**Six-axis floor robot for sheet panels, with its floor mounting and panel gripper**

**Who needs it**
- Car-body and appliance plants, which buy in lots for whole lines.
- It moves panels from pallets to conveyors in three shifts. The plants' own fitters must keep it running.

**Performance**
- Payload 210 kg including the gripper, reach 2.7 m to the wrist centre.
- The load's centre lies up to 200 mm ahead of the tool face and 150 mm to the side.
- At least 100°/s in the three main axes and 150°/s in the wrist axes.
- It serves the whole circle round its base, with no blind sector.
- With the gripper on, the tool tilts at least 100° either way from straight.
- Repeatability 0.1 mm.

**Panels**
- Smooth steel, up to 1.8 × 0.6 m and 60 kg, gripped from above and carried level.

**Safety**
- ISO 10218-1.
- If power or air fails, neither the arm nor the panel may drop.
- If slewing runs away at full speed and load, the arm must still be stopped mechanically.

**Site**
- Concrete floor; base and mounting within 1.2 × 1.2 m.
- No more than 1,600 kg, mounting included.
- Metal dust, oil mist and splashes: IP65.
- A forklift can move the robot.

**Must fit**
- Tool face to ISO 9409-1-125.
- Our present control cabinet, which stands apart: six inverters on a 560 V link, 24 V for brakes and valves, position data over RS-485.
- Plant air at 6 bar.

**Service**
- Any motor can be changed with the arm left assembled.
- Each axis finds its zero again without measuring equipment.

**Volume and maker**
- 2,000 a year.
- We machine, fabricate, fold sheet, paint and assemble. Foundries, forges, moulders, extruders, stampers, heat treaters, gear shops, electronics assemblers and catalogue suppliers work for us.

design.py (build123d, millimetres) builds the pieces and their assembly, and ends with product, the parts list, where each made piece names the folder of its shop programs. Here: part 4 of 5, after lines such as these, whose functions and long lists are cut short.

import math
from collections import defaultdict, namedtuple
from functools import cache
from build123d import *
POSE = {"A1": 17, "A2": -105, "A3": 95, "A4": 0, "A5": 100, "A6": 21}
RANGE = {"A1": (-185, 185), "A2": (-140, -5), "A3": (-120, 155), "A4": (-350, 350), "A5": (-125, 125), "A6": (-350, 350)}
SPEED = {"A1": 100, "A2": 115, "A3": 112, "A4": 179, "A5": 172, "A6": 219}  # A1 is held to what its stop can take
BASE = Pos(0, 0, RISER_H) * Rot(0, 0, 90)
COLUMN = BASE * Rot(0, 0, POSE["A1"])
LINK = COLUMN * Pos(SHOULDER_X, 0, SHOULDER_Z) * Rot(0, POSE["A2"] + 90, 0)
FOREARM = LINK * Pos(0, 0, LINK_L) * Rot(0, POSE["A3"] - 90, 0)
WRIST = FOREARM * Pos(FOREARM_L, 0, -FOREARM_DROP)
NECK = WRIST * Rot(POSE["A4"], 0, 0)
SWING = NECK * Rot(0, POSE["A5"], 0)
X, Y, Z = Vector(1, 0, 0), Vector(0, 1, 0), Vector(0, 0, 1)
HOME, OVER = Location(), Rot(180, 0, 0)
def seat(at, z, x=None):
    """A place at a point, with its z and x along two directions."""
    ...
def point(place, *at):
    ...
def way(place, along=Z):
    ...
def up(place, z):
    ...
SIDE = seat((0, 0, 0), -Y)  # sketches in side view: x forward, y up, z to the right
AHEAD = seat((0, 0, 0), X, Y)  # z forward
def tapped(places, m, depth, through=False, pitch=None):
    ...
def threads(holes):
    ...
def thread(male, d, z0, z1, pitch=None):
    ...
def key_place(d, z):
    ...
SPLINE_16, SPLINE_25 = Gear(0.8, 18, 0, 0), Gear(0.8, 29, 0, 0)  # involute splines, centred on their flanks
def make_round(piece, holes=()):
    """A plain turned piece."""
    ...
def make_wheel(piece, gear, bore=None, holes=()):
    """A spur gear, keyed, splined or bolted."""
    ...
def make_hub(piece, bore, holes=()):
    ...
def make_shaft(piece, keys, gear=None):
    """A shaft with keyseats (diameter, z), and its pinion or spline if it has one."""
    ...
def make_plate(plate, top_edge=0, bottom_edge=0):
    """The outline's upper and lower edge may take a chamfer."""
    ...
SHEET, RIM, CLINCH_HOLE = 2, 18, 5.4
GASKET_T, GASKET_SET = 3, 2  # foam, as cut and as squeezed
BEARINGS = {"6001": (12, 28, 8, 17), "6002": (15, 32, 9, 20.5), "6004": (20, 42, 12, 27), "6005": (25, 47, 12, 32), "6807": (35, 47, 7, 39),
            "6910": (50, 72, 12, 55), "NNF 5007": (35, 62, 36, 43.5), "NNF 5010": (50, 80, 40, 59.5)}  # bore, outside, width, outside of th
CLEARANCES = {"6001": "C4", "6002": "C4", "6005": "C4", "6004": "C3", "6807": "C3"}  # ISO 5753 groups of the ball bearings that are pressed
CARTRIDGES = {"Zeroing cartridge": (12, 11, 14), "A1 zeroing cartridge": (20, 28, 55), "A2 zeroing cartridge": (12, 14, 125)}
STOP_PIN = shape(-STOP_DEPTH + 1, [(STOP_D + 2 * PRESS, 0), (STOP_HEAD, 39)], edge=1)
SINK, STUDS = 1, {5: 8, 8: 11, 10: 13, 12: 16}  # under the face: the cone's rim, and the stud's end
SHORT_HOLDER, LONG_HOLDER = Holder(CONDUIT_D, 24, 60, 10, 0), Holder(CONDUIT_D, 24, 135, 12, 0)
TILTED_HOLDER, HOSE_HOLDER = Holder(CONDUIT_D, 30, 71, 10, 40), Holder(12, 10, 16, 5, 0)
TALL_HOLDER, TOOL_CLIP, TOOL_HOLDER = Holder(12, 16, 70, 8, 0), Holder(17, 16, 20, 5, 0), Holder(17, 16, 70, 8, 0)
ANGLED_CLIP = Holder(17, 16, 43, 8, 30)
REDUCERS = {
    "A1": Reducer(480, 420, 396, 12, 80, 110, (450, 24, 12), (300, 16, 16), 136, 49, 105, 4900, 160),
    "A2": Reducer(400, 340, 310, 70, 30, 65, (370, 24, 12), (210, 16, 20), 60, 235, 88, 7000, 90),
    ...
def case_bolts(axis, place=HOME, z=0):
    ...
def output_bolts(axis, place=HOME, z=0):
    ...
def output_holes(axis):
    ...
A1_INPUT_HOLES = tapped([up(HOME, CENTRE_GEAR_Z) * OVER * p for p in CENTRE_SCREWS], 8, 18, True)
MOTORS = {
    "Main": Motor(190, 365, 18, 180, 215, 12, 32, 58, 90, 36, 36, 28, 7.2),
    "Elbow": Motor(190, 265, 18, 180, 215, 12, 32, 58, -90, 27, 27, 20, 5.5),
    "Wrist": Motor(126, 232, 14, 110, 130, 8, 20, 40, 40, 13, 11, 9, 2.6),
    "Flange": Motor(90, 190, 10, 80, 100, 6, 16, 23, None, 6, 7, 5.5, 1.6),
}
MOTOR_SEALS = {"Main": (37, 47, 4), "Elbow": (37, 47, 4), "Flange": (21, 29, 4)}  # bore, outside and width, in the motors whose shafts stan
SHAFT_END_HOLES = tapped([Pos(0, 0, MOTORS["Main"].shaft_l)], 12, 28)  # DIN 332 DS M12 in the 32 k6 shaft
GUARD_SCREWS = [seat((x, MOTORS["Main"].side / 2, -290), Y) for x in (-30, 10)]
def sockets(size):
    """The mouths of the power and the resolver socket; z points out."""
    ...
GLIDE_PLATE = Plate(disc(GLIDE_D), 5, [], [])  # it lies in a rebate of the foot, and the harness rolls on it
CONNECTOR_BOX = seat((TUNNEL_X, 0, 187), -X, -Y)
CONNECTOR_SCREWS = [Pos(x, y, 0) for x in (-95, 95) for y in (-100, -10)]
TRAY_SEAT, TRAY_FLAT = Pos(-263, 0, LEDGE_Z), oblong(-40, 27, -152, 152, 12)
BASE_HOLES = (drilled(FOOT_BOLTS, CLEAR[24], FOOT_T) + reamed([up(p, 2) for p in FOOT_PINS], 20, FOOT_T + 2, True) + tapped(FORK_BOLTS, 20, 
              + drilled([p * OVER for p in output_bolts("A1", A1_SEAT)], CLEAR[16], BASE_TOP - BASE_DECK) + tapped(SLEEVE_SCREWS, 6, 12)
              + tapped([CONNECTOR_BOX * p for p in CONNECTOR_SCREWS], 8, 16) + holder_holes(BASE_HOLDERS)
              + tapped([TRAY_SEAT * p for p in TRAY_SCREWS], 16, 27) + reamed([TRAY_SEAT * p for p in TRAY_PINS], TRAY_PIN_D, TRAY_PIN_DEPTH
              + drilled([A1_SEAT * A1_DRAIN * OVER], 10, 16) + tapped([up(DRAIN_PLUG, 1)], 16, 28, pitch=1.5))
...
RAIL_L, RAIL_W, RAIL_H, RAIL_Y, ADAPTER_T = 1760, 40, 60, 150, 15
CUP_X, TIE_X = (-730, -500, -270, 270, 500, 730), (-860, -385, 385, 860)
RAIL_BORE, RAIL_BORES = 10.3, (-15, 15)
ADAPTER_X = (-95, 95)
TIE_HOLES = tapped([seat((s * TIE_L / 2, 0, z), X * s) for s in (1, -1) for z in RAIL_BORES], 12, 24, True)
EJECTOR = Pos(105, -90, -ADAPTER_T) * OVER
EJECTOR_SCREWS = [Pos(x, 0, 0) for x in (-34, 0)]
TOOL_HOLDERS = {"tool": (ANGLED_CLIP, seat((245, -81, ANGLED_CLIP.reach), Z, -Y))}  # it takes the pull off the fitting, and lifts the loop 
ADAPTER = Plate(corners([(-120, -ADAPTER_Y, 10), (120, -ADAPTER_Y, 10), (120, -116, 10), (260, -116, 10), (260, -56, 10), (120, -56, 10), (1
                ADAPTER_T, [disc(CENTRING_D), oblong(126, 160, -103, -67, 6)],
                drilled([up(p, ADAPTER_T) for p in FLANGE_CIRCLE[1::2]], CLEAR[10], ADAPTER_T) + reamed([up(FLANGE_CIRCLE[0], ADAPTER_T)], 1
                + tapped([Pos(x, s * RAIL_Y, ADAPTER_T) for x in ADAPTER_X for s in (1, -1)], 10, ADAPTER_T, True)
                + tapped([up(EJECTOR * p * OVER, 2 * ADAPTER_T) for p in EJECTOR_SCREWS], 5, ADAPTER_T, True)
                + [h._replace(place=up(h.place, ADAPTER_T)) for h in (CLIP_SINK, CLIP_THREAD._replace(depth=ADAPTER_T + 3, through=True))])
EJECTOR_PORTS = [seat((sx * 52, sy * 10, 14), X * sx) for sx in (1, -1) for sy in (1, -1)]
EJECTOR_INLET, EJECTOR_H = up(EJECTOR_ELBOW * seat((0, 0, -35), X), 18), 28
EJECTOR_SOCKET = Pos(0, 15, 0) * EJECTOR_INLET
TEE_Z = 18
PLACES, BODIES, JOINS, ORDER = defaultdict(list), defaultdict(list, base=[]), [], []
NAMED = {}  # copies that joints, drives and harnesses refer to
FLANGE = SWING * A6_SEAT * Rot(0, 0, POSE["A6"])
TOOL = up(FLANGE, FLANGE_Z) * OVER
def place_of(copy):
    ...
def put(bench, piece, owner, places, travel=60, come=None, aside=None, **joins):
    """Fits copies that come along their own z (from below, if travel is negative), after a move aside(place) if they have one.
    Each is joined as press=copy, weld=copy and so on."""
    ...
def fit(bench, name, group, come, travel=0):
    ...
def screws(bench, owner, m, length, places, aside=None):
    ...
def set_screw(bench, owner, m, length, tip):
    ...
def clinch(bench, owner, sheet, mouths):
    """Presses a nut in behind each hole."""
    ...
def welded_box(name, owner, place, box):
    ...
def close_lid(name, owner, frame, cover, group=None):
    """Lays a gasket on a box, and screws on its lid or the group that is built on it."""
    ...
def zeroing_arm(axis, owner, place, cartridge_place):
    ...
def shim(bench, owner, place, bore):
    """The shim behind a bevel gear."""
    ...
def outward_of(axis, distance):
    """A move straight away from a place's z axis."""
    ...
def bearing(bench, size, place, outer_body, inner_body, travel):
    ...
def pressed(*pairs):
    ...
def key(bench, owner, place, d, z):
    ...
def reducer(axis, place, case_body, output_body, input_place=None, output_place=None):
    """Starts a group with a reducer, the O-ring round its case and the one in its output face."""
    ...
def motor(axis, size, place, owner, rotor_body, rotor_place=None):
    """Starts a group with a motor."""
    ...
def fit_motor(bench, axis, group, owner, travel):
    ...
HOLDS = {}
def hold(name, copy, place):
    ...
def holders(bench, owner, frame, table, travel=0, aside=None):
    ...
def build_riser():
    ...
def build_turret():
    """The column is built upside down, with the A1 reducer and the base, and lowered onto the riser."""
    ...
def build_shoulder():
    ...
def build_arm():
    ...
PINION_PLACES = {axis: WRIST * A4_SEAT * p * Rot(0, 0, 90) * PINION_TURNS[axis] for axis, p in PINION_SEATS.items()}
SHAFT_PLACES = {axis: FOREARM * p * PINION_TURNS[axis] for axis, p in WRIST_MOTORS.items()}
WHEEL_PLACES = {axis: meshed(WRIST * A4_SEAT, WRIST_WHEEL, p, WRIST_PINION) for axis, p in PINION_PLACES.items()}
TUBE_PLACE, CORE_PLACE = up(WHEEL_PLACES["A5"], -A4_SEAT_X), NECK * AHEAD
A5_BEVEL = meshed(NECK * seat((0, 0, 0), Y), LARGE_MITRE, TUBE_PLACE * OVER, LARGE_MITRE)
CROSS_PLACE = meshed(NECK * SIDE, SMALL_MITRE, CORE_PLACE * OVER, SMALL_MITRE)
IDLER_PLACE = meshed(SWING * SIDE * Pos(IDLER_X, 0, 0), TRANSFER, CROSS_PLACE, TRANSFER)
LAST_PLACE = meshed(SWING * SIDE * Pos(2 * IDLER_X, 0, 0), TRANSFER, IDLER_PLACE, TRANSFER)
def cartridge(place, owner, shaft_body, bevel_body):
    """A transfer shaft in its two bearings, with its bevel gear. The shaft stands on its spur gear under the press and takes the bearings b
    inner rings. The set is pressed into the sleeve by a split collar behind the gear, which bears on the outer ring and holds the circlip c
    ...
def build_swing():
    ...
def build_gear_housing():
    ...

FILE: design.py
def build_wrist():
    bench, ahead = [], way(NECK, X)
    neck = put(bench, "Wrist neck", "neck", NECK)
    put(bench, "Tube seal", "neck", NECK * up(AHEAD, TUBE_SEAL_X), 160, press=neck)
    group = []
    tube = put(group, "A5 tube", "A5 tube", TUBE_PLACE)
    put(group, "A6 shaft seal", "A5 tube", up(TUBE_PLACE, CORE_SEAL_X), 20, press=tube)
    rings = bearing(group, "6005", up(TUBE_PLACE, TUBE_BEARING_X), "neck", "A5 tube", 50)
    shim(group, "A5 tube", TUBE_PLACE * OVER, 25)
    key(group, "A5 tube", TUBE_PLACE, *TUBE_KEY)
    large = put(group, "Large bevel gear", "A5 tube", TUBE_PLACE * OVER, -40, press=tube)
    core = put(group, "A6 shaft", "A6 shaft", CORE_PLACE, 420)
    nested = bearing(group, "6002", up(CORE_PLACE, -MITRE_BACK - 9), "A5 tube", "A6 shaft", 50)
    pressed((rings[0], neck), (rings[1], tube), (nested[0], large), (nested[1], core))
    shim(group, "A6 shaft", CORE_PLACE * OVER, 12)
    put(group, "Key 4x4x12", "A6 shaft", CORE_PLACE * key_place(*CORE_KEY), come=[way(CORE_PLACE, X) * 3, ahead * 30])
    put(group, "Small bevel gear", "A6 shaft", CORE_PLACE * OVER, -40, press=core)
    fit(bench, "nested shafts", group, ahead, 540)
    group = []
    carrier = put(group, "Seal carrier", "neck", NECK * CARRIER_SEAT, glue=neck)
    put(group, "Tube seal", "neck", NECK * up(CARRIER_SEAT, CARRIER_SEAL_Z), 20, press=carrier)
    fit(bench, "seal carrier", group, ahead, -190)
    put(bench, "Neck cap", "neck", NECK * up(NECK_CAP, -10), 60, press=neck)
    put(bench, "Small oil plug", "neck", [NECK * p for p in NECK_PLUGS], 20)
    place = WRIST * A4_SEAT
    group = reducer("A4", place, "forearm", "neck", WHEEL_PLACES["A4"], NECK * A4_SEAT)
    put(group, "A4 wheel", "A4 input", up(WHEEL_PLACES["A4"], WHEEL_Z["A4"]), -30, press="A4 reducer input-1")
    fit(bench, "A4 reducer", group, ahead, -200)
    screws(bench, "neck", 10, 35, [NECK * p for p in NECK_SCREWS], outward_of(place, 120))
    put(bench, "Buffer pad", "neck", [NECK * p for p in A5_PADS], 20)
    screws(bench, "neck", 5, 10, [NECK * a * up(p, PAD_FLOOR) for a in A5_PADS for p in PAD_SCREWS])
    fit(bench, "gear housing", build_gear_housing(), ahead, -130)
    put(bench, "Circlip 25", "A5 tube", up(TUBE_PLACE, TUBE_CLIP), -60, snap=tube)
    group = motor("A6", "Flange", place * A6_MOTOR, "forearm", "A6 rotor")
    put(group, "A6 coupling", "A6 rotor", place * A6_MOTOR, 30)
    set_screw(group, "A6 rotor", 4, 5, place * A6_MOTOR * A6_COUPLING_TIP)
    fit_motor(bench, "A6", group, "forearm", 60)
    fit(ORDER, "wrist", bench, ahead, 260)
    screws(ORDER, "forearm", 10, 180, case_bolts("A4", place, REDUCERS["A4"].flange), outward_of(place, 120))

    fit(ORDER, "swing body", build_swing(), way(SWING, X), 240)
    place = SWING * A5_SEAT
    group = reducer("A5", place, "swing", "neck", up(A5_BEVEL, A5_SEAT.position.Y) * OVER, NECK * A5_SEAT)
    shim(group, "A5 input", A5_BEVEL, 25)
    put(group, "Large bevel gear", "A5 input", A5_BEVEL, -40, press="A5 reducer input-1")
    fit(ORDER, "A5 reducer", group, way(place), -100)
    screws(ORDER, "neck", 10, 120, [p * OVER for p in output_bolts("A5", NECK * A5_SEAT, -REDUCERS["A5"].front - REDUCERS["A5"].back)])
    put(ORDER, "Reducer cover", "swing", place * OVER, 50)
    screws(ORDER, "swing", 10, 90, case_bolts("A5", place * OVER, A5_COVER_SEATS[0].floor))
    put(ORDER, "Small oil plug", "swing", [place * OVER * p for p in COVER_PLUGS], 20)
    group, sleeve = cartridge(CROSS_PLACE, "neck", "cross shaft", "cross bevel")
    fit(ORDER, "cross cartridge", group, way(CROSS_PLACE), 110)
    set_screw(ORDER, "neck", 5, 16, NECK * NECK_TIP)
    group = []
    idler = put(group, "Idler gear", "idler", IDLER_PLACE)
    rings = bearing(group, "6001", up(IDLER_PLACE, 87), "idler", "swing", -20)
    pin = put(group, "Idler pin", "swing", IDLER_PLACE, -20)
    fit(ORDER, "idler", group, way(IDLER_PLACE), 60)
    pressed((rings[0], idler), (rings[1], pin), (pin, "Swing body-1"))
    JOINS.append([sleeve, NAMED["support"][1], "glue"])  # retaining compound
    cover = SWING * up(SIDE, CHEEK_OUT)
    put(ORDER, "Gear cover", "swing", cover, 30)
    screws(ORDER, "swing", 6, 16, [up(cover * p, COVER_T) for p in COVER_SCREWS])
    zeroing_arm("A4", "forearm", WRIST * A4_SEAT * A4_BRACKET_SEAT, A4_CARTRIDGE)
    put(ORDER, "Zeroing cartridge", "swing", SWING * A5_CARTRIDGE, 120)
    zeroing_arm("A6", "swing", SWING * A6_BRACKET_SEAT, A6_CARTRIDGE)

    for axis, p in WRIST_MOTORS.items():
        place, owner = SHAFT_PLACES[axis], f"{axis} rotor"
        group = motor(axis, "Wrist", FOREARM * p, "forearm", owner, place)
        shaft = []
        tube = put(shaft, "Drive tube", owner, place)
        stub = put(shaft, "Drive stub", owner, place * STUB_PLACE, 30, weld=tube)
        put(shaft, "Drive socket", owner, place * SOCKET_PLACE, 30, weld=tube)
        key(shaft, owner, place * STUB_PLACE, *STUB_KEYS[0])
        put(shaft, "Shaft coupling", owner, place, -40, press=stub)  # before it slides onto the motor, whose bearings take no press
        fit(group, f"{axis} drive shaft", shaft, way(place), 60)
        set_screw(group, owner, 5, 6, place * COUPLING_TIP)
        fit_motor(ORDER, axis, group, "forearm", 930)
    place = FOREARM * HAND_HOLE
    put(ORDER, "Hatch gasket", "forearm", place, 30)
    put(ORDER, "Hatch", "forearm", up(place, GASKET_SET), 30)
    screws(ORDER, "forearm", 5, 16, [up(place * p, GASKET_SET + HATCH.thickness) for p in HATCH_SCREWS])


def build_counterbalance():
    pin = COLUMN * TAIL_SEAT
    tail_pin = put(ORDER, "Tail pin", "column", pin, 90, press="Column-1")
    bench, along, outward = [], way(BALANCER), way(pin)
    eye_place, rod_place = seat(BALANCER.position, outward, along), up(BALANCER, BALANCER_L)
    eye = put(bench, "Cylinder eye", "cylinder", eye_place)
    put(bench, "Cylinder barrel", "cylinder", BALANCER, 30, weld=eye)
    rings = bearing(bench, "NNF 5010", up(eye_place, -20), "cylinder", "column", 70)
    put(bench, "Circlip 80", "cylinder", up(eye_place, 20.05), 30, snap=eye)
    put(bench, "Breather", "cylinder", BALANCER * BREATHER_SEAT, 20)
    pressed((rings[0], eye), (rings[1], tail_pin))
    for z in BARREL_RINGS:
        put(bench, "O-ring 64.8x2", "cylinder", up(BALANCER, z), 60)
    manifold = up(BALANCER, MANIFOLD_Z)
    key(bench, "cylinder", BALANCER, *BARREL_KEY)
    put(bench, "Manifold", "cylinder", manifold, 70)
    group = []
    put(group, "Piston rod", "rod", rod_place)
    put(group, "Piston", "rod", up(rod_place, ROD_END), -30)
    put(group, "Piston seal", "rod", up(rod_place, ROD_END + sum(PISTON_SEAL[2:])) * OVER, 30)
    put(group, "Piston guide band", "rod", up(rod_place, ROD_END + PISTON_GUIDE[2]), -40)
    fit(bench, "piston", group, along, 330)
    group = []
    gland = put(group, "Rod gland", "cylinder", BALANCER)
    put(group, "O-ring 58.8x2", "cylinder", up(BALANCER, GLAND_RING), -30)
    put(group, "Rod seal", "cylinder", up(BALANCER, ROD_SEAL[2]), 40)
    put(group, "Rod guide band", "cylinder", up(BALANCER, ROD_GUIDE[2]), -30)
    put(group, "Rod wiper", "cylinder", up(BALANCER, WIPER[2]), 20, press=gland)
    fit(bench, "gland", group, along, 210)
    group = []
    bellows = put(group, "Rod bellows", "cylinder", BALANCER, press=gland)
    put(group, "Gland cuff clamp", "cylinder", up(BALANCER, BELLOWS_Z + EAR_MARGIN), -20, crimp=bellows)
    put(group, "Rod cuff clamp", "rod", up(BALANCER, BELLOWS_END - EAR_MARGIN - EAR_BAND_W), 20, crimp=bellows)
    fit(bench, "bellows", group, along, 160)
    group, eye_place = [], seat(rod_place.position, outward, along)
    rod_eye = put(group, "Rod eye", "rod", eye_place)
    rings = bearing(group, "NNF 5007", up(eye_place, -18), "rod", "link", 50)
    fit(bench, "rod eye", group, along, 40)
    for piece, m, ports in (("Accumulator", 20, ACCUMULATORS), ("Pressure gauge", 12, [GAUGE_PORT])):
        put(bench, f"Bonded seal M{m}", "cylinder", [manifold * p for p in ports], 10)
        put(bench, piece, "cylinder", [manifold * up(p, BONDED_T) for p in ports], 18)
    for piece, p in zip(("Charging coupling", "Bursting plug"), MANIFOLD_PLUGS):
        put(bench, piece, "cylinder", manifold * p, 20)
    fit(ORDER, "counterbalance", bench, outward, 120)
    put(ORDER, "Tail washer", "column", up(pin, 61), 30)
    screws(ORDER, "column", 12, 25, up(pin, 67))
    pressed((rings[0], rod_eye))
    return eye_place, rings[1]


def pin_counterbalance(eye_place, inner_ring):
    for piece, z in (("Eye spacer", 0), ("Shim 35", FORK_GAP / 2 - EYE_SHIM)):
        put(ORDER, piece, "link", [up(p, z) for p in (eye_place, eye_place * OVER)], come=[way(LINK, (-0.5, 0, -1)) * 110, way(LINK, -Y) * 250])
    put(ORDER, "Eye pin", "link", LINK * NOSE_SEAT, 150, press=["Link arm-1", inner_ring])
    put(ORDER, "Keeper washer", "link", LINK * KEEPER_SEAT, 40)
    screws(ORDER, "link", 8, 20, LINK * up(KEEPER_SEAT, 2))

def build_boxes():
    place = BASE * CONNECTOR_BOX
    group = welded_box("Connector box", "base", place, CONNECTOR_CASE)
    fit(ORDER, "connector box", group, way(place), 120)
    screws(ORDER, "base", 8, 16, [up(place * p, SHEET) for p in CONNECTOR_SCREWS])
    NAMED["earth screw"] = ORDER[-1]["put"][2]  # the one behind the earth stud

    place = COLUMN * RESOLVER_BOX
    group = welded_box("Resolver box", "column", place, RESOLVER_CASE)
    put(group, "Standoff", "column", [place * p for p in BOARD_SCREWS], -20, press="Resolver box-1")
    fit(ORDER, "resolver box", group, Z, 150)
    put(ORDER, "Screw M6x12", "column", [up(place * p, SHEET) for p in RESOLVER_SCREWS], 100)
    put(ORDER, "Resolver board", "column", up(place, BOARD_Z), 100)
    put(ORDER, "Screw M3x6", "column", [up(place * p, BOARD_Z + BOARD_T) for p in BOARD_SCREWS], 100)
    frame = put(ORDER, "Entry frame", "column", place * ENTRY, 20)
    screws(ORDER, "column", 4, 16, [up(place * ENTRY * p, ENTRY_T) for p in ENTRY_SCREWS])
    for name, x in BOARD_PLUGS.items():
        hold(f"box {name}", frame, place * ENTRY * Pos(x, 0, ENTRY_T / 2))

    place = FOREARM * VALVE_BOX
    group = welded_box("Valve box", "forearm", place, VALVE_CASE)
    put(group, "Valve", "forearm", place * VALVE, 30)
    screws(group, "forearm", 4, 16, [up(place * VALVE * p, 8) for p in VALVE_BOLTS])
    put(group, "Air filter", "forearm", place * VALVE * FILTER_PORT, 20)
    fit(ORDER, "valve box", group, way(place, X), 80)
    screws(ORDER, "forearm", 8, 16, [FOREARM * up(p, SHEET) for p in VALVE_SCREWS], lambda p: way(p, X) * 220)

    guard = COLUMN * A2_MOTOR * GUARD
    put(ORDER, "Hose plate", "column", guard, 30)
    screws(ORDER, "column", 8, 20, [COLUMN * A2_MOTOR * up(p, HOSE_PLATE.thickness) for p in GUARD_SCREWS])
    holders(ORDER, "column", guard, GUARD_HOLDER)
    holders(ORDER, "column", COLUMN, COLUMN_HOLDERS)
    holders(ORDER, "link", LINK, LINK_HOLDERS)
    holders(ORDER, "forearm", FOREARM, ARM_HOLDERS)


def close_boxes():
    place, group = BASE * CONNECTOR_BOX, []
    panel = place * up(CONNECTOR_PANEL.place, GASKET_SET)
    clinch(group, "base", put(group, "Connector panel", "base", panel), [panel * PANEL_SOCKETS["motor"] * p for p in MOTOR_SOCKET_SCREWS])
    put(group, "Motor socket", "base", panel * PANEL_SOCKETS["motor"], 30)
    screws(group, "base", 4, 10, [up(panel * PANEL_SOCKETS["motor"] * p, 4) for p in MOTOR_SOCKET_SCREWS])
    for name, d in ROUND_SOCKETS.items():
        put(group, f"{name.title()} socket", "base", panel * PANEL_SOCKETS[name], 30)
        put(group, f"Lock nut M{d}", "base", up(panel * PANEL_SOCKETS[name], -SHEET) * OVER, 20)
    put(group, "Bolt M8x25", "base", panel * EARTH_STUD * OVER, 30)
    put(group, "Nut M8", "base", up(panel * EARTH_STUD, SHEET), 30)
    close_lid("Connector panel", "base", place, CONNECTOR_PANEL, group)
    close_lid("Connector box lid", "base", place, CONNECTOR_LID)
    close_lid("Resolver box lid", "column", COLUMN * RESOLVER_BOX, RESOLVER_LID)
    close_lid("Valve box lid", "forearm", FOREARM * VALVE_BOX, VALVE_LID)
    place = FOREARM * VALVE_BOX * up(VALVE_LID.place, GASKET_SET) * VALVE_GROMMET
    hold("valve box", put(ORDER, "Grommet", "forearm", place, 15, press="Valve box lid-1"), place)


CUP_PLACES = {(x, s): TOOL * Pos(x, s * RAIL_Y, -ADAPTER_T) for s in (1, -1) for x in CUP_X}


def build_tool():
    bench, middle = [], up(TOOL, -ADAPTER_T - RAIL_H / 2)
    plate = put(bench, "Adapter plate", "flange", up(TOOL, -ADAPTER_T))
    put(bench, "Centring ring", "flange", TOOL, 30, press=plate)
    put(bench, "Dowel 10x24", "flange", TOOL * up(FLANGE_CIRCLE[0], -14), 30, press=plate)
    put(bench, "Frame rail", "flange", [middle * Pos(0, s * RAIL_Y, 0) for s in (1, -1)], -30)
    screws(bench, "flange", 10, 75, [middle * Pos(x, s * RAIL_Y, -RAIL_H / 2) * OVER for x in ADAPTER_X for s in (1, -1)])
    put(bench, "Frame tie", "flange", [middle * Pos(x, 0, 0) * Rot(0, 0, 90) for x in TIE_X], -80)
    screws(bench, "flange", 12, 60, [middle * seat((x, s * (RAIL_Y + RAIL_W / 2), z), Y * s) for s in (1, -1) for x in TIE_X for z in RAIL_BORES])
    put(bench, "Cup plunger", "flange", list(CUP_PLACES.values()), 140)
    for plunger, ((x, _), p) in zip(bench[-1]["put"], CUP_PLACES.items()):
        if abs(x) == CUP_X[-1]:  # the last tee of each row
            put(bench, "Blanking plug", "flange", p * up(seat((0, 0, TEE_Z), X * x), 18), 15, press=plunger)
    put(bench, "Nut M12", "flange", [up(p, -RAIL_H) * OVER for p in CUP_PLACES.values()], 80)
    put(bench, "Suction cup", "flange", [up(p, -118) for p in CUP_PLACES.values()], -20)
    put(bench, "Ejector", "flange", TOOL * EJECTOR, 180)
    screws(bench, "flange", 5, 40, [up(TOOL * EJECTOR * p, EJECTOR_H) for p in EJECTOR_SCREWS])
    holders(bench, "flange", TOOL, TOOL_HOLDERS)
    fit(ORDER, "suction frame", bench, way(TOOL), -80)
    screws(ORDER, "flange", 10, 30, [up(TOOL * p, -ADAPTER_T) * OVER for p in FLANGE_CIRCLE[1::2]])


build_riser()
build_turret()
build_shoulder()
rod_end = build_counterbalance()
build_arm()
pin_counterbalance(*rod_end)
build_boxes()
close_boxes()
build_wrist()
build_tool()


# ---------------------------------------------------------------- joints and drives
def hinge(name, on, moves, place, **more):
    return {"name": name, "type": "hinge", "on": on, "moves": moves, "at": list(place.position), "axis": list(way(place)), **more}


def spins(name, on, place):
    return hinge(name, on, name, place)


def mesh(follows, drive, ratio, follower, driver, **more):
    return {"follows": follows, "drive": drive, "ratio": ratio, "between": [follower, driver], **more}


def keyed(a, b, place, d, z):
    """A key or spline that carries the sum of two joints' turns on to a wheel whose bearing is on another link."""
    return {"between": [a, b], "at": list(point(place, d / 2, 0, z)), "axis": list(way(place))}


AXES = {"A1": ("base", "column", up(COLUMN, 330)), "A2": ("column", "link", COLUMN * A2_SEAT * OVER), "A3": ("link", "forearm", LINK * A3_SEAT),
        "A4": ("forearm", "neck", WRIST * A4_SEAT), "A5": ("neck", "swing", SWING * A5_SEAT * OVER), "A6": ("swing", "flange", FLANGE)}
PASSES = {"A5": "A4", "A6": "A5"}  # the A6 motor turns with A4 as well as with A5
# The ranges are the bare robot's; the controller narrows A3 and A5 for the suction frame, and keeps the sum of A4 and A6 within 350 degrees
# each way for its hose. The frame passes the forearm only with the wrist straightened, so A5 moves before A6 makes a whole turn.
FIRST = {"A6": {"A5": -POSE["A5"]}}
# The cross bevel is pressed on its shaft; it has a hinge of its own, as it meshes in the neck and the shaft in the swing body
JOINTS = [hinge(axis, *AXES[axis], range=[end - POSE[axis] for end in RANGE[axis]], after={other: 0 for other in AXES if other != axis} | FIRST.get(axis, {})) for axis in AXES] + [
    spins("A1 input", "column", AXES["A1"][2]), spins("A1 rotor", "column", up(COLUMN * A1_MOTOR, -10) * OVER),
    spins("A2 input", "column", AXES["A2"][2]), spins("A3 input", "forearm", AXES["A3"][2]),
    spins("A4 input", "forearm", AXES["A4"][2]), spins("A5 input", "swing", AXES["A5"][2]), spins("A6 input", "swing", FLANGE),
    *(spins(f"{axis} pinion", "forearm", up(p, -6)) for axis, p in PINION_PLACES.items()),
    *(spins(f"{axis} rotor", "forearm", FOREARM * up(p, -10)) for axis, p in WRIST_MOTORS.items()),
    spins("A5 tube", "neck", up(TUBE_PLACE, TUBE_BEARING_X + 6)), spins("A5 wheel", "forearm", up(WHEEL_PLACES["A5"], HOUSING_FLOOR - 4)),
    spins("last shaft", "swing", up(LAST_PLACE, 74)), spins("idler", "swing", up(IDLER_PLACE, 91)), spins("cross shaft", "swing", up(CROSS_PLACE, 74)),
    spins("cross bevel", "neck", up(CROSS_PLACE, 30)), spins("A6 shaft", "neck", up(CORE_PLACE, -42)), spins("A6 rotor", "forearm", WRIST * A4_SEAT * up(A6_MOTOR, -10)),
    hinge("cylinder", "column", "cylinder", seat(BALANCER.position, way(COLUMN, Y))),
    {"name": "rod", "type": "slide", "on": "cylinder", "moves": "rod", "at": list(point(BALANCER, 0, 0, BARREL_END)), "axis": list(way(BALANCER)), "range": [-3, 251]},
    {"name": "slider", "type": "slide", "on": "base", "moves": "slider", "at": list(point(BASE * TRAY_SEAT, 0, 0, CRUSH_Z)), "axis": list(way(BASE, Y)), "range": [-SLIDE, SLIDE]}]
STOPS = [{"joint": "slider", "at": s * SLIDE, "between": [f"Stop slider-{2 - k}", f"Tray buffer-{k + 1}"]} for k, s in enumerate((-1, 1))]
# The last three loops are two splines and a key, which carry torque and don't turn as pins do
LOOPS = [{"between": ["rod", "link"], "at": list(point(COLUMN, *EYE_AT)), "axis": list(way(COLUMN, Y))},
         keyed("A5 wheel", "A5 tube", TUBE_PLACE, 23, TUBE_SPLINE.z1 - 8), keyed("cross bevel", "cross shaft", CROSS_PLACE, *TRANSFER_KEYS[0]),
         keyed("A6 rotor", "A6 shaft", CORE_PLACE, 14, CORE_SPLINE.z1 - 8)]
A1_STAGE, WRIST_STAGE = CENTRE_GEAR.teeth / A1_PINION.teeth, WRIST_WHEEL.teeth / WRIST_PINION.teeth
# The A5 reducer is held by its output and turns its case, against which the input makes one turn less.
COUPLES = [mesh(f"{axis} input", axis, r.ratio - (axis == "A5"), f"{axis} reducer input-1", f"{axis} reducer output-1", unit=True) for axis, r in REDUCERS.items()] + [
    mesh("A1 rotor", "A1 input", -A1_STAGE, "A1 pinion-1", "Centre gear-1"),
    mesh("A4 pinion", "A4 input", -WRIST_STAGE, "A4 pinion-1", "A4 wheel-1"), mesh("A4 rotor", "A4 pinion", 1, "Joint ball-1", "Joint cup-1"),
    mesh("A5 tube", "A5", REDUCERS["A5"].ratio, "Large bevel gear-1", "Large bevel gear-2"),
    mesh("A5 pinion", "A5 wheel", -WRIST_STAGE, "A5 pinion-1", "A5 wheel-1"), mesh("A5 rotor", "A5 pinion", 1, "Joint ball-2", "Joint cup-2"),
    mesh("last shaft", "A6 input", -1, "Small bevel gear-3", "Small bevel gear-2"), mesh("idler", "last shaft", -1, "Idler gear-1", "Transfer shaft-1"),
    mesh("cross shaft", "idler", -1, "Transfer shaft-2", "Idler gear-1"), mesh("A6 shaft", "cross bevel", 1, "Small bevel gear-1", "Small bevel gear-4")]
STAGES = {"A1": A1_STAGE, "A2": 1, "A3": 1, "A4": WRIST_STAGE, "A5": WRIST_STAGE, "A6": 1}
EFFICIENCY = 0.82


def drive(axis):
    """The lesser of what the motor gives through its gearing and what the reducer bears."""
    r, parts = REDUCERS[axis], NAMED[axis]
    rated = min(r.rated, round(MOTORS[parts["size"]].newton_metres * STAGES[axis] * r.ratio * EFFICIENCY, -1))
    return {"joint": axis, "by": [parts["stator"], parts["rotor"]], "rated": rated, "peak": 2.2 * rated, "speed": SPEED[axis], "brake": True,
            **({"with": PASSES[axis]} if axis in PASSES else {})}


# ---------------------------------------------------------------- wiring
# The controller's cabinet is left out; its cables end at the connector panel.
#   X30: six inverters on a 560 V link give U, V, W to the motors A1 to A6 (21, 28, 19, 9, 9 and 5.5 A at rated torque), and six brake outputs
#        24 V 1 A. The cabinet's stop circuit cuts both, and the brakes fall shut. One screened cable runs to each wrist motor. A1 to A3 have a
#        screened single core for each phase, an earth wire and a brake pair, which bear the twist through A1 as one thick cable would not.
#        Pins 1 to 12 are three 40 A modules for A1 to A3, 13 to 24 two 16 A modules for the wrist, 25 to 36 a 10 A module for the brakes.
#        Each cable bears its current without end; bundled through A1, all six at once bear four fifths of it.
#   X31: 24 V 0.5 A and RS-485 for the resolver board, which excites and reads each motor's resolver and winding sensor by four twisted, screened pairs.
#   X61: two outputs of 24 V 0.1 A open and shut the valve, which stays as it is at a stop. It passes 6 bar from the air socket to the ejector on the
#        suction frame. Non-return valves there keep the vacuum when air or power fails; only a third output, VENT, lets the panel go.
#        GRIPPED comes from the four circuits' vacuum switches in series, on 24 V 0.1 A; without it the controller doesn't swing.
#   Earth: each motor's earth core earths it and the casting that it is bolted to; a strap joins the panel's stud to the box and the base.
# The motors' plugs have the 5+PE servo insert: 1 U, 2 V, the leading earth contact in place 3, 4 and 5 the brake, 6 W.
POWER_CORES = {"U": (1, "black"), "V": (2, "brown"), "W": (6, "grey"), "PE": (3, "green-yellow"), "BRAKE+": (4, "red 0.75 mm2"), "BRAKE-": (5, "blue 0.75 mm2")}
POWER_CABLES = {"A1": (6, 7, 21), "A2": (10, 8.2, 28), "A3": (6, 7, 19), "A4": (1.5, 9.5, 9), "A5": (1.5, 9.5, 9), "A6": (0.75, 8, 5.5)}  # mm2, diameter, amps
SINGLE_CORED, BRAKE_PAIR = ("A1", "A2", "A3"), {"kind": "2x0.75 screened torsion robot cable 600 V", "d": 6.1}
DATA_NETS, TOOL_NETS = ("+24V", "GND", "BUS_A", "BUS_B"), ("TOOL 24V", "VENT", "TOOL 0V", "GRIPPED")
SIGNAL_COLOURS = ("brown", "white", "green", "yellow", "grey", "pink", "blue", "red")
CONDUIT, AIR_HOSE, VACUUM_HOSE = "conduit 35", {"kind": "black PU hose 12x8", "d": 12}, {"kind": "black PU hose 8x6", "d": 8}


def resolver_nets(axis):
    n = axis[1]
    return "EXC_A" if axis < "A4" else "EXC_B", "GND", f"SIN{n}+", f"SIN{n}-", f"COS{n}+", f"COS{n}-", f"KTY{n}", "GND"


def end(copy, by, place, **more):
    return {"on": copy, "by": by, "at": list(place.position), "out": list(way(place)), **more}


def motor_end(axis, resolver):
    parts = NAMED[axis]
    kinds = {"Flange": ("M17 6", "M12 8"), "Wrist": ("M23 6", "M17 8")}.get(parts["size"], ("M40 6", "M17 8"))
    return end(parts["housing"], kinds[resolver], place_of(parts["housing"]) * sockets(parts["size"])[resolver], keyed="a ring with the axis number",
               **({"after": "@wrist"} if axis == "A6" else {}),  # A6 is plugged through the hand hole
               **({"fitted_in_place": True} if axis == "A3" and not resolver else {}))


def panel_end(copy, by, depth, **more):
    return end("Connector panel-1", by, up(place_of(copy), -depth) * OVER, drawn=copy, **more)


def board_end(number):
    return {"board": "Resolver board-1", "ref": f"J{number}", "keyed": "each lead reaches only the socket behind its place in the entry frame"}


def signal_cable(start, finish, nets, amps=0.05, d=6.1):
    return {"kind": f"{len(nets) // 2}x2x0.25 twisted-pair screened robot cable", "d": d, "from": start, "to": finish,
            "cores": [[net, str(k + 1), str(k + 1), SIGNAL_COLOURS[k], amps] for k, net in enumerate(nets)]}


def power_cores(axis):
    n, amps = int(axis[1]) - 1, POWER_CABLES[axis][2]
    pins = [*range(4 * n + 1, 4 * n + 5), 2 * n + 25, 2 * n + 26]
    return [[net if net == "PE" else f"{axis} {net}", str(pins[k]), str(pin), colour, (amps, amps, amps, 0, 1, 1)[k]] for k, (net, (pin, colour)) in enumerate(POWER_CORES.items())]


def power_cables(axis):
    (size, d, _), cores, ends = POWER_CABLES[axis], power_cores(axis), {"from": "X30", "to": f"{axis} power"}
    if axis not in SINGLE_CORED:
        return [{"kind": f"6x{size} screened torsion robot cable 600 V", "d": d, **ends, "cores": cores}]
    return [*({"kind": f"1x{size} screened torsion robot cable 600 V", "d": d, **ends, "cores": [core]} for core in cores[:3]), {**BRAKE_PAIR, **ends, "cores": cores[4:]}]


def earth_wire(axis):
    net, panel_pin, motor_pin, colour, _ = power_cores(axis)[3]
    return [net, f"X30.{panel_pin}", f"{axis} power.{motor_pin}", f"{POWER_CABLES[axis][0]} mm2 {colour} flex 600 V"]


def led(frame, *points):
    return [list(point(frame, *p)) for p in points]


def harness(name, after, ends, runs, cables, breakouts=None):
    stops = [stop for run in runs for stop in (run["via"] if isinstance(run, dict) else run) if isinstance(stop, str)]
    loose = {key: {"at": list(place.position), "along": list(way(place))} for key, place in (breakouts or {}).items()}
    return {"name": name, "after": after, "ends": ends, "holds": {stop: HOLDS[stop] for stop in stops if stop in HOLDS} | loose, "runs": runs, "cables": cables}


def resolver_harness(axis, length, *points):
    return harness(f"{axis} resolver cable", WIRED_AFTER, {f"J{axis[1]}": board_end(axis[1]), f"{axis} resolver": motor_end(axis, True)},
                   [[f"J{axis[1]}", BOARD_LEAD, f"box {axis}", length, *led(COLUMN, *points), f"{axis} resolver"]], [signal_cable(f"J{axis[1]}", f"{axis} resolver", resolver_nets(axis))])


def vacuum_hoses():
    """Each port of the ejector feeds three cups in a row."""
    hoses, plungers = [], {spot: f"Cup plunger-{k + 1}" for k, spot in enumerate(CUP_PLACES)}
    for port in EJECTOR_PORTS:
        sx, sy = round(math.copysign(1, port.position.X)), -round(math.copysign(1, port.position.Y))
        source, way_round = end("Ejector-1", "fitting", TOOL * EJECTOR * port), led(TOOL, (sx * 165 + 25, 45 * sy - 56, -30))
        for x in CUP_X[3:]:
            near, far = (end(plungers[sx * x, sy], "fitting", CUP_PLACES[sx * x, sy] * seat((s * 18, 0, TEE_Z), X * s)) for s in (-sx, sx))
            span = Vector(near["at"]) - Vector(source["at"])
            length = round(span.length + 2 + 4 * len(way_round) + 0.14 * abs(span.dot(way(TOOL, Y))))
            hoses.append(harness(f"Vacuum hose {len(hoses) + 1}", "@suction frame", {"a": source, "b": near}, [["a", length, *way_round, "b"]], [VACUUM_HOSE | {"from": "a", "to": "b"}]))
            source, way_round = far, []
    return hoses


WIRED_AFTER, BOARD_LEAD, ARM_AXES = "Tool lead holder-1", 56.5, ("A3", "A4", "A5", "A6")
VALVE_PLACE, EARTH_SCREW = place_of("Valve-1"), place_of(NAMED["earth screw"])
HARNESSES = [
    harness("Cable set", WIRED_AFTER,
            {"X30": panel_end("Motor socket-1", "heavy-duty 36", 12, amps=40), "X31": panel_end("Data socket-1", "M17 6", 14), "X61": panel_end("Valve socket-1", "M12 8", 14),
             "air in": end("Air socket-1", "fitting", up(place_of("Air socket-1"), -14) * OVER), "air out": end("Valve-1", "fitting", VALVE_PLACE * VALVE_INLET),
             "coils": end("Valve-1", "M12 8", up(VALVE_PLACE, -12) * OVER, fitted_in_place=True), "J7": board_end(7), **{f"J{axis[1]}": board_end(axis[1]) for axis in ARM_AXES},
             **{f"{axis} power": motor_end(axis, False) for axis in AXES}, **{f"{axis} resolver": motor_end(axis, True) for axis in ARM_AXES}},
            [{"via": ["X30", 345, "base"], "cover": "ties"}, ["X31", 365, "base"], ["X61", 375, "base"], ["air in", 358, "base"],
             # One loose turn round the bell, which rolls on the glide plate, and then up the axis through the sleeve's two bushes, all in a wear braid.
             # Its thickest cable bears 200 degrees a metre, so the 0.95 m that hang clear of the plate could take the whole twist.
             {"via": ["base", 1850, *led(BASE, (-80, 150, 65), (70, 225, 42), (225, 105, 33), (230, -95, 33), (90, -225, 38), (-70, -185, 60), (-70, -55, 135), (-6, -3, 260), (0, 0, 470)),
                      "mast"], "cover": "braid"},
             {"via": ["mast", 720, *led(COLUMN, (10, -10, 830), (40, 90, 950), (90, 200, 860), (50, 120, 755)), "A1 power"], "cover": "sleeve"},
             {"via": ["mast", 725, *led(COLUMN, (30, 60, 810), (100, 300, 850), (190, 470, 805)), "A2 power"], "cover": "sleeve"},
             ["mast", 600, *led(COLUMN, (-20, 70, 810), (-170, 160, 800), (-320, 120, 730)), "box data", BOARD_LEAD, "J7"],
             {"via": ["mast", 540, *led(COLUMN, (-10, 70, 790), (-110, 145, 750)), "side"], "cover": "braid"},
             *([f"J{axis[1]}", BOARD_LEAD, f"box {axis}", 300 + 25 * k, *led(COLUMN, (-335 - 14 * k, 130 + 8 * k, 715), (-255, 165, 665)), "side"] for k, axis in enumerate(ARM_AXES)),
             {"via": ["side", 310, *led(COLUMN, (-392, 95, 485)), "tail", 640, *led(COLUMN, (-380, -250, 440), (-280, -362, 418)), "ring",
                      700, *led(COLUMN, (320, -345, 470)), "foot", 1022, *led(LINK, (0, -298, 200), (0, -300, 620), (0, -272, 930), (0, -278, 1000)), "head",
                      920, *led(FOREARM, (110, -440, -30), (400, -380, -50)), "inlet"], "cover": CONDUIT},  # one free loop at the elbow
             ["inlet", 230, *led(FOREARM, (390, -25, -15)), "A6 power"], ["inlet", 265, *led(FOREARM, (395, 0, -15)), "A6 resolver"],
             {"via": ["inlet", 232, "outlet", 480, *led(FOREARM, (280, 220, 70), (100, 190, 145)), "fork"], "cover": "braid"},
             {"via": ["fork", 520, *led(FOREARM, (-200, 190, 30)), "A3 power"], "cover": "sleeve"}, ["fork", 550, *led(FOREARM, (-200, 210, 30)), "A3 resolver"],
             ["fork", 390, *led(FOREARM, (-170, 150, 90), (-205, 50, 100)), "A4 power"], ["fork", 400, *led(FOREARM, (-190, 150, 100), (-250, 60, 110)), "A4 resolver"],
             ["fork", 250, "A5 power"], ["fork", 295, "A5 resolver"],
             ["outlet", 560, *led(FOREARM, (320, 190, 110), (150, 180, 275)), "valve box", 300, "coils"],
             ["mast", 750, *led(COLUMN, (35, 110, 780), (110, 330, 640), (160, 470, 575)), "plate", 1320, *led(COLUMN, (160, 560, 880), (60, 150, 900), (100, -200, 900)), "back0",
              232, "back1", 268, "back2", 800, *led(LINK, (-210, -240, 1085)), *led(FOREARM, (-290, -180, 110)), "air out"]],
            [*(cable for axis in AXES for cable in power_cables(axis)), *(signal_cable(f"J{axis[1]}", f"{axis} resolver", resolver_nets(axis)) for axis in ARM_AXES),
             signal_cable("X31", "J7", DATA_NETS, 0.5), signal_cable("X61", "coils", (*TOOL_NETS, "SUCK", "SHUT"), 0.3), AIR_HOSE | {"from": "air in", "to": "air out"}],
            {"fork": FOREARM * seat((-30, 180, 150), -X)}) | {"wires": [earth_wire(axis) for axis in SINGLE_CORED]},
    harness("Earth strap", WIRED_AFTER, {"stud": end("Bolt M8x25-1", "ring M8", place_of("Bolt M8x25-1") * seat((0, 0, 0), -Y), row=list(way(place_of("Bolt M8x25-1")))),
                                         "screw": end(NAMED["earth screw"], "ring M8", EARTH_SCREW * seat((0, 0, 0), Y), row=list(way(EARTH_SCREW)))},
            [["stud", 300, *led(BASE * CONNECTOR_BOX, (120, -30, 95)), "screw"]], []) | {"wires": [["PE", "stud.1", "screw.1", "6 mm2 green-yellow flex"]]},
    resolver_harness("A1", 510, (-270, 120, 760), (-90, 150, 850), (-15, 95, 810)),
    resolver_harness("A2", 845, (-280, 180, 740), (0, 440, 800)),
    # Hose and sensor lead share a braid, and cross the wrist in one loop between two clamps.
    harness("Tool lead", "@suction frame", {"filter": end("Air filter-1", "fitting", VALVE_PLACE * FILTER_OUTLET), "ejector": end("Ejector-1", "fitting", TOOL * EJECTOR * EJECTOR_INLET),
                                            "valve": end("Valve-1", "M8 4", VALVE_PLACE * VALVE_SOCKET), "switches": end("Ejector-1", "M8 4", TOOL * EJECTOR * EJECTOR_SOCKET)},
            [["filter", 362, "top"], ["valve", 410, "top"], ["tool", 92, "ejector"], ["tool", 66, "switches"],
             {"via": ["top", 440, "nose", 1500, *led(FOREARM, (1080, 250, 230), (1400, 520, 100), (1440, 440, -110)), "tool"], "cover": "braid"}],
            [AIR_HOSE | {"from": "filter", "to": "ejector"}, signal_cable("valve", "switches", TOOL_NETS, 0.2, 4.6)]),
    *vacuum_hoses(),
]


# ---------------------------------------------------------------- list of pieces
IRON, BAR_IRON, A356, AL6061, AL6063, POM, FOAM = "ductile iron", "cast iron", "aluminium A356", "aluminium 6061-T6", "aluminium 6063-T6", "acetal (POM)", "foam"
S235, S355, DC01, ALLOY, GEAR_STEEL = "mild steel S235", "structural steel S355", "steel DC01", "alloy steel 42CrMo4", "case-hardening steel 16MnCr5"
ORANGE, BLACK, GREY, MOTOR_BLACK = "#d9481c paint", "#26272b paint", "#8b8f98 paint", "#22242d paint"
STEEL, BLACKENED, ZINC, ALUMINIUM, RUBBER = "steel", "blackened steel", "zinc steel", "aluminium", "black rubber"
CV_JOINT = "six-ball constant-velocity joint 40, bore 20, spline 16, greased and sealed"


def made(name, material, finish, planned=()):
    return {"folder": name.lower().replace(" ", "_"), "material": material, "finish": finish, **({"threads": planned} if planned else {})}


def bought(what, finish, **more):
    return {"bought": what, "finish": finish, **more}


def stud(holder):
    return thread(True, holder.m, -holder.reach - SINK - 0.2 * holder.m, -holder.reach - STUDS[holder.m])


PIECES = {
    "Riser drum": made("Riser drum", S235, GREY),
    "Riser floor": made("Riser floor", S235, GREY),
    "Riser web": made("Riser web", S235, GREY),
    "Riser top": made("Riser top", S235, GREY, threads(RISER_TOP.holes)),
    "Base": made("Base", IRON, BLACK, threads(BASE_HOLES)),
    "Stop dog": made("Stop dog", ALLOY, BLACKENED),
    "Stop slider": made("Stop slider", ALLOY, BLACKENED),
    "Stop tray": made("Stop tray", ALLOY, BLACKENED),
    "Crush tube": made("Crush tube", S235, BLACKENED),
    "Slider rod": made("Slider rod", S235, BLACKENED),
    "Glide plate": made("Glide plate", POM, "black plastic"),
    "Notch post": made("Notch post", S235, BLACKENED),
    "Fork pad": made("Fork pad", S235, GREY),
    "Fork frame": made("Fork frame", S235, GREY),
    "Cable sleeve": made("Cable sleeve", S355, BLACKENED),
    "Sleeve flange": made("Sleeve flange", S235, BLACKENED),
    "Sleeve bush": made("Sleeve bush", POM, "black plastic"),
    "Centre gear": made("Centre gear", GEAR_STEEL, STEEL),
    "A1 pinion": made("A1 pinion", GEAR_STEEL, STEEL),
    "Pinion washer": made("Pinion washer", ALLOY, STEEL),
    "Column": made("Column", IRON, ORANGE, threads(COLUMN_HOLES)),

    "Link arm": made("Link arm", IRON, ORANGE, threads(LINK_HOLES)),
    "Stop pin": made("Stop pin", ALLOY, BLACKENED),
    "Forearm": made("Forearm", A356, ORANGE, threads(ARM_HOLES)),
    "Clamp ring": made("Clamp ring", S355, STEEL),
    "Hatch": made("Hatch", AL6061, ORANGE),
    "Hatch gasket": made("Hatch gasket", FOAM, RUBBER),
    "Shaft coupling": made("Shaft coupling", ALLOY, STEEL, threads(COUPLING_HOLES)),
    "Drive tube": made("Drive tube", S355, STEEL),
    "Drive stub": made("Drive stub", S355, STEEL),
    "Drive socket": made("Drive socket", S355, STEEL),
    "A4 zeroing bracket": made("A4 zeroing bracket", S235, ORANGE, threads(A4_BRACKET.holes)),
    "A6 zeroing bracket": made("A6 zeroing bracket", S235, ORANGE, threads(A6_BRACKET.holes)),
    "Wrist housing": made("Wrist housing", A356, ORANGE, threads(HOUSING_HOLES)),
    "A4 pinion": made("A4 pinion", GEAR_STEEL, STEEL),
    "A5 pinion": made("A5 pinion", GEAR_STEEL, STEEL),
    "Pinion spacer": made("Pinion spacer", S235, STEEL),
    "A4 wheel": made("A4 wheel", GEAR_STEEL, STEEL),
    "A5 wheel": made("A5 wheel", GEAR_STEEL, STEEL),
    "A5 tube": made("A5 tube", ALLOY, STEEL),
    "A6 shaft": made("A6 shaft", ALLOY, STEEL),
    "A6 coupling": made("A6 coupling", ALLOY, STEEL, threads(A6_COUPLING_HOLES)),
    "Wrist neck": made("Wrist neck", IRON, ORANGE, threads(NECK_HOLES)),
    "Seal carrier": made("Seal carrier", S235, STEEL),
    "Large bevel gear": made("Large bevel gear", GEAR_STEEL, STEEL),
    "Small bevel gear": made("Small bevel gear", GEAR_STEEL, STEEL),
    "Bearing cartridge": made("Bearing cartridge", ALLOY, STEEL),
    "Cartridge spacer": made("Cartridge spacer", S235, STEEL),
    "Transfer shaft": made("Transfer shaft", GEAR_STEEL, STEEL),
    "Idler gear": made("Idler gear", GEAR_STEEL, STEEL),
    "Idler pin": made("Idler pin", ALLOY, STEEL),
    "Swing body": made("Swing body", IRON, ORANGE, threads(SWING_HOLES)),
    "Gear cover": made("Gear cover", AL6061, ORANGE),
    "Reducer cover": made("Reducer cover", A356, ORANGE),
    "Tool flange": made("Tool flange", ALLOY, BLACKENED, threads(FLANGE_HOLES)),
    "Tail pin": made("Tail pin", ALLOY, STEEL, threads(TAIL_PIN_HOLES)),
    "Tail washer": made("Tail washer", ALLOY, BLACKENED),
    "Cylinder eye": made("Cylinder eye", S355, BLACK),
    "Cylinder barrel": made("Cylinder barrel", S355, BLACK, [thread(False, 60, 364, GLAND_Z, 1.5), *threads(BREATHER_HOLES)]),
    "Manifold": made("Manifold", S355, BLACK, threads(MANIFOLD_HOLES)),
    "Rod gland": made("Rod gland", BAR_IRON, BLACKENED, [thread(True, 60, 363, GLAND_Z, 1.5)]),
    "Piston": made("Piston", BAR_IRON, STEEL, [thread(False, 20, 0, -PISTON_L)]),
    "Piston rod": made("Piston rod", ALLOY, "chrome", [thread(True, 20, ROD_END - 5, ROD_END - PISTON_L + 1), thread(True, 20, ROD_NECK + 5, ROD_NECK + 32)]),
    "Rod eye": made("Rod eye", S355, BLACK, threads(ROD_EYE_HOLES)),
    "Eye pin": made("Eye pin", ALLOY, BLACKENED, threads(EYE_PIN_HOLES)),
    "Eye spacer": made("Eye spacer", S235, BLACKENED),
    "Connector box": made("Connector box", DC01, BLACK),
    "Connector box hood": made("Connector box hood", DC01, BLACK),
    "Resolver box": made("Resolver box", DC01, BLACK),
    "Resolver box hood": made("Resolver box hood", DC01, BLACK),
    "Valve box": made("Valve box", DC01, BLACK),
    "Valve box hood": made("Valve box hood", DC01, BLACK),
    "Connector panel": made("Connector panel", DC01, BLACK),
    "Connector panel gasket": made("Connector panel gasket", FOAM, RUBBER),
    "Connector box lid": made("Connector box lid", DC01, BLACK),
    "Connector box lid gasket": made("Connector box lid gasket", FOAM, RUBBER),
    "Resolver box lid": made("Resolver box lid", DC01, BLACK),
    "Resolver box lid gasket": made("Resolver box lid gasket", FOAM, RUBBER),
    "Valve box lid": made("Valve box lid", DC01, BLACK),
    "Valve box lid gasket": made("Valve box lid gasket", FOAM, RUBBER),
    "Resolver board": made("Resolver board", "FR4", "green plastic"),
    "Hose plate": made("Hose plate", S235, ORANGE, threads(HOSE_PLATE.holes)),
    "Adapter plate": made("Adapter plate", AL6061, ALUMINIUM, threads(ADAPTER.holes)),
    "Centring ring": made("Centring ring", ALLOY, BLACKENED),
    "Frame rail": made("Frame rail", AL6063, ALUMINIUM),
    "Frame tie": made("Frame tie", AL6063, ALUMINIUM, threads(TIE_HOLES)),
    "Sleeve seal": bought("radial shaft seal 110 x 130 x 12 with dust lip", RUBBER, material="rubber FKM"),
    "Wear ring": bought("inner ring IR 100 x 110 x 30, 60 HRC, plunge-ground as a seal track", "chrome", material="bearing steel 100Cr6"),
    "Tube seal": bought("radial shaft seal 28 x 40 x 7", RUBBER, material="rubber FKM"),
    "A6 shaft seal": bought("radial shaft seal 16 x 22 x 3", RUBBER, material="rubber FKM"),
    **{f"Bonded seal M{m}": bought(f"self-centring bonded seal M{m}, {d} x {BONDED_T}, steel washer with NBR lip, 400 bar", ZINC) for m, d in BONDED_SEALS.items()},
    "Pinion seal": bought("radial shaft seal 20 x 35 x 7", RUBBER, material="rubber FKM"),
    "Cartridge seal": bought("radial shaft seal 15 x 26 x 7", RUBBER, material="rubber FKM"),
    "Neck cap": bought("sealing cap 80 x 10", RUBBER, grams=40),
    "Swing seal": bought("radial shaft seal 50 x 65 x 8", RUBBER, material="rubber FKM"),
    "Piston seal": bought("polyurethane U-cup piston seal 56 x 46 x 8, 400 bar", "blue plastic", material="TPU"),
    "Rod seal": bought("polyurethane U-cup rod seal 32 x 40 x 6.3, 400 bar", "blue plastic", material="TPU"),
    "Rod wiper": bought("rod wiper 32 x 40 x 4", RUBBER, material="rubber NBR"),
    "Piston guide band": bought("split PTFE-bronze guide band 5.6 x 1.5 for a 56 bore", "brown plastic", material="PTFE", flexible=True),
    "Rod guide band": bought("split PTFE-bronze guide band 9.7 x 1.5 for a 32 rod", "brown plastic", material="PTFE", flexible=True),
    "Breather": bought("sintered bronze breather M5", "brass", grams=2, threads=[thread(True, 5, 0, -5)]),
    "Joint cup": bought(CV_JOINT, STEEL, threads=threads(CUP_HOLES)),
    "Joint ball": bought(CV_JOINT, STEEL),
    "Joint boot": bought(CV_JOINT, RUBBER, material="rubber NBR"),
    "Shim 12": bought("shim ring 12 x 18 x 0.5 with keyway", STEEL),
    "Shim 25": bought("slotted shim ring 25 x 31 x 0.5", STEEL),
    "Shim 35": bought("shim ring DIN 988 35 x 45 x 1, picked from 0.5 to 1.5", STEEL),
    "Tray dowel": bought("hardened dowel pin ISO 8734 20 x 60", STEEL),
    "Key 4x4x12": bought("parallel key DIN 6885 A 4 x 4 x 12", STEEL),
    "Key 6x6x14": bought("parallel key DIN 6885 A 6 x 6 x 14", STEEL),
    "Key 6x6x20": bought("parallel key DIN 6885 A 6 x 6 x 20", STEEL),
    "Diamond pin": bought("diamond locating pin 20 x 50 with a p6 shank, hardened and ground", STEEL),
    "Circlip 25": bought("circlip DIN 471 25 x 1.2", BLACKENED, material="spring steel", flexible=True),
    "Circlip 32": bought("circlip DIN 472 32 x 1.2", BLACKENED, material="spring steel", flexible=True),
    "Circlip 80": bought("circlip DIN 472 80 x 2.5", BLACKENED, material="spring steel", flexible=True),
    "Oil plug": bought("magnetic screw plug DIN 906 M16 x 1.5", ZINC, threads=[thread(True, 16, 0, -10, 1.5)]),
    "Small oil plug": bought("magnetic screw plug DIN 906 M10 x 1", ZINC, threads=[thread(True, 10, 0, -8, 1)]),
    "Stop buffer": bought("polyurethane buffer 36 x 32 with M10 stud", "black plastic", grams=55, threads=[thread(True, 10, 0, -12)]),
    "Tray buffer": bought("polyurethane buffer plug 10 x 12", "black plastic", grams=1),
    "Buffer pad": bought("polyurethane buffer pad 64 x 20 x 12 on a steel back", "black plastic", grams=40),
    "Bursting plug": bought("bursting disc 315 bar in a screw plug M16 x 1.5 with NBR seal", ZINC, threads=[thread(True, 16, 0, -10, 1.5)]),
    "Charging coupling": bought("self-sealing test coupling M16 x 1.5 with cap, 630 bar", ZINC, threads=[thread(True, 16, 0, -10, 1.5)]),
    "Blanking plug": bought("blanking plug for a push-in fitting", "black plastic", grams=2),
    "Keeper washer": bought("large washer ISO 7093 8", BLACKENED),
    "Clinch nut": {"bought": "CLINCH M4"},
    **{name: bought(f"gauge cartridge M{m} x 1.5, reach {reach}, with sprung pin and cap", BLACKENED, threads=[thread(True, m, 0, -length, 1.5)]) for name, (m, length, reach) in CARTRIDGES.items()},
    "Accumulator": bought("diaphragm accumulator 0.95 l, 330 bar, nitrogen", BLACK, grams=3600, threads=[thread(True, 20, 0, -16, 1.5)]),
    "Pressure gauge": bought("pressure gauge 63, 400 bar", ZINC, grams=200, threads=[thread(True, 12, 0, -14, 1.5)]),
    "Rod bellows": bought(f"vented rod bellows 32 / 44, {FOLD_D} across, {FOLDS} folds, 105 to 370 long", RUBBER, material="rubber NBR"),
    "Gland cuff clamp": bought("stepless ear clamp 7 x 0.6, stainless, for a 48 cuff", STEEL, grams=6),
    "Rod cuff clamp": bought("stepless ear clamp 7 x 0.6, stainless, for a 36 cuff", STEEL, grams=5),
    "Conduit holder": bought("clamp for conduit 35, on a 60 mm stem, M10", BLACKENED, grams=160, threads=[stud(SHORT_HOLDER)]),
    "Long conduit holder": bought("clamp for conduit 35, on a 135 mm stem, M12", BLACKENED, grams=320, threads=[stud(LONG_HOLDER)]),
    "Swivel conduit holder": bought("clamp for conduit 35, on a swivel stem, M10", BLACKENED, grams=240, threads=[stud(TILTED_HOLDER)]),
    "Hose clip": bought("hose clamp 12 with M5 stud", BLACKENED, grams=10, threads=[stud(HOSE_HOLDER)]),
    "Hose holder": bought("hose clamp 12 on a 70 mm stem, M8", ZINC, grams=80, threads=[stud(TALL_HOLDER)]),
    "Tool lead clip": bought("hose clamp 17 with M5 stud", BLACKENED, grams=20, threads=[stud(TOOL_CLIP)]),
    "Tool lead holder": bought("hose clamp 17 on a 70 mm stem, M8", ZINC, grams=90, threads=[stud(TOOL_HOLDER)]),
    "Tool lead riser": bought("hose clamp 17 on a swivel stem, M8", ZINC, grams=70, threads=[stud(ANGLED_CLIP)]),
    "Entry frame": bought("split EMC cable entry frame for seven 6 mm cables, with gasket", "black plastic", grams=70),
    "Conduit fitting": bought("flanged gland for conduit 35", "black plastic", material="PA6"),
    "Outlet grommet": bought("split cable grommet 58 / 30", RUBBER, material="rubber NBR"),
    "Grommet": bought("split cable grommet 12 / 6", RUBBER, material="rubber NBR"),
    "Motor socket": bought("heavy-duty panel socket X30, size 24B, modules 3 x 4 pins 40 A 830 V, 2 x 6 pins 16 A 830 V, 12 pins 10 A", ZINC, grams=480),
    "Data socket": bought("M17 panel socket X31, 6 pins", ZINC, threads=[thread(True, 20, 0, -14, 1.5)]),
    "Valve socket": bought("M12 panel socket X61, 8 pins", ZINC, threads=[thread(True, 16, 0, -14, 1.5)]),
    "Air socket": bought("bulkhead push-in fitting for 12 mm hose", "brass", threads=[thread(True, 20, 0, -14, 1.5)]),
    "Lock nut M16": bought("gland lock nut M16 x 1.5", ZINC, threads=[thread(False, 16, 0, 4, 1.5)]),
    "Lock nut M20": bought("gland lock nut M20 x 1.5", ZINC, threads=[thread(False, 20, 0, 4, 1.5)]),
    "Valve": bought("bistable 3/2 solenoid valve with two coils 24 V 2 W, on a base that passes four cores on to an M8 socket", "dark grey plastic", grams=650, threads=threads(tapped([FILTER_PORT], 16, 11, pitch=1.5))),
    "Air filter": bought("filter regulator 10 bar", "white plastic", grams=300, threads=[thread(True, 16, 0, -10, 1.5)]),
    "Ejector": bought("vacuum ejector with a nozzle, non-return valve and vacuum switch for each of four circuits, and a vent valve 24 V 2 W", "#2f5fa8 paint", grams=260),
    "Cup plunger": bought("hollow cup stem M12 with hose tee", ZINC, grams=120, threads=[thread(True, 12, -50, -118), thread(True, 10, -118, -128)]),
    "Suction cup": bought("bellows suction cup 60 with M10 nipple", RUBBER, material="rubber NBR", threads=[thread(False, 10, 0, -11)]),
    "Washer M6": {"bought": "ISO7089 M6"},
    "Washer M24": {"bought": "ISO7089 M24"},
    "Standoff": {"bought": "STANDOFF M3x12"},
}
for axis, r in REDUCERS.items():
    unit = f"cycloidal reducer {axis}, {r.flange_d} across, {r.ratio}:1, {r.rated} Nm, with main bearings"
    PIECES |= {f"{axis} reducer case": bought(unit, ORANGE, grams=310 * r.kg), f"{axis} reducer input": bought(unit, STEEL, grams=50 * r.kg),
               f"{axis} reducer output": bought(unit, STEEL, grams=580 * r.kg, threads=threads(output_holes(axis))),
               f"{axis} main bearing": bought(unit, "chrome"), f"{axis} reducer seal": bought(unit, "black plastic", grams=2 * r.kg)}
PIECES["A1 reducer input"]["threads"] = threads(A1_INPUT_HOLES)
for size, m in MOTORS.items():
    unit = f"AC servo motor 560 V, {m.newton_metres} Nm {m.amps} A at standstill, {m.kw} kW at 3000 rpm, 4800 rpm at most, with 24 V brake and resolver"
    if size in MOTOR_SEALS:
        unit += ", oil-tight flange and FKM shaft seal"
        PIECES[f"{size} motor seal"] = bought(unit, RUBBER, material="rubber FKM")
    for kind, finish, share in (("housing", MOTOR_BLACK, 270), ("stator", "copper", 400), ("rotor", STEEL, 210), ("brake", BLACKENED, 90), ("resolver", "brass", 10), ("bearing", "chrome", 10)):
        PIECES[f"{size} motor {kind}"] = bought(unit, finish, grams=share * m.kg)
PIECES["Main motor housing"]["threads"] = threads(tapped(GUARD_SCREWS, 8, 11))
PIECES["Main motor rotor"]["threads"] = threads(SHAFT_END_HOLES)
for size, (bore, outside, width, _) in BEARINGS.items():
    kind = "ball" if size.startswith("600") else "sealed roller" if size.startswith("NNF") else "sealed ball"
    unit = f"{kind} bearing {size}, {bore} x {outside} x {width}" + (f", clearance {CLEARANCES[size]}" if size in CLEARANCES else "")
    PIECES |= {f"Bearing {size} {side}": bought(unit, "chrome") for side in ("inner", "outer")}
STANDARDS = {"Screw": "ISO4762", "Set screw": "ISO4026", "Bolt": "ISO4017", "Nut": "ISO4032", "Dowel": "ISO2338", "O-ring": "ORING"}
PIECES |= {f"{kind} {size}": {"bought": f"{STANDARDS[kind]} {size}"} for kind, _, size in (name.rpartition(" ") for name in PLACES) if kind in STANDARDS}


def copies(name, piece):
    return [place * piece for place in PLACES[name]]


def move(seconds, *angles):
    return {"move": {axis: angle - POSE[axis] for axis, angle in zip(POSE, angles)}, "seconds": seconds}


if __name__ == "__main__":
    assembly = Compound(children=[
        *copies("Riser drum", make_round(RISER_DRUM)),  # Riser drum
        *copies("Riser floor", make_plate(RISER_FLOOR, RISER_EDGE)),  # Riser floor
        *copies("Riser web", make_plate(RISER_WEB)),  # Riser web
        *copies("Riser top", make_plate(RISER_TOP, RISER_EDGE, RISER_EDGE)),  # Riser top
        *copies("Base", make_base()),  # Base
        *copies("Stop dog", make_plate(DOG)),  # Stop dog
        *copies("Stop slider", make_stop_slider()),  # Stop slider
        *copies("Stop tray", make_stop_tray()),  # Stop tray
        *copies("Crush tube", make_round(CRUSH_TUBE)),  # Crush tube
        *copies("Slider rod", make_round(GUIDE_ROD)),  # Slider rod
        *copies("Glide plate", make_plate(GLIDE_PLATE)),  # Glide plate
        *copies("Notch post", make_round(NOTCH_POST, POST_NOTCH)),  # Notch post
        *copies("Fork pad", make_plate(FORK_PAD)),  # Fork pad
        *copies("Fork frame", make_plate(FORK_FRAME)),  # Fork frame
        *copies("Cable sleeve", make_round(SLEEVE)),  # Cable sleeve
        *copies("Sleeve flange", make_plate(SLEEVE_FLANGE)),  # Sleeve flange
        *copies("Sleeve bush", make_round(SLEEVE_BUSH)),  # Sleeve bush
        *copies("Centre gear", make_wheel(CENTRE_WHEEL, CENTRE_GEAR, holes=CENTRE_HOLES)),  # Centre gear
        *copies("A1 pinion", make_wheel(MOTOR_PINION, A1_PINION, 32)),  # A1 pinion
        *copies("Pinion washer", make_round(PINION_WASHER)),  # Pinion washer
        *copies("Column", make_column()),  # Column
        *copies("Link arm", make_link_arm()),  # Link arm
        *copies("Stop pin", make_round(STOP_PIN)),  # Stop pin
        *copies("Forearm", make_forearm()),  # Forearm
        *copies("Clamp ring", make_plate(CLAMP_RING)),  # Clamp ring
        *copies("Hatch", make_plate(HATCH)),  # Hatch
        *copies("Hatch gasket", make_plate(HATCH_GASKET)),  # Hatch gasket
        *copies("Shaft coupling", make_hub(COUPLING, 20, COUPLING_HOLES)),  # Shaft coupling
        *copies("Drive tube", make_round(DRIVE_TUBE)),  # Drive tube
        *copies("Drive stub", make_shaft(DRIVE_STUB, STUB_KEYS)),  # Drive stub
        *copies("Drive socket", make_hub(DRIVE_SOCKET, SPLINE_16)),  # Drive socket
        *copies("A4 zeroing bracket", make_plate(A4_BRACKET)),  # A4 zeroing bracket
        *copies("A6 zeroing bracket", make_plate(A6_BRACKET)),  # A6 zeroing bracket
        *copies("Wrist housing", make_wrist_housing()),  # Wrist housing
        *copies("A4 pinion", make_shaft(PINIONS["A4"], PINION_KEYS, PINION_TEETH["A4"])),  # A4 pinion
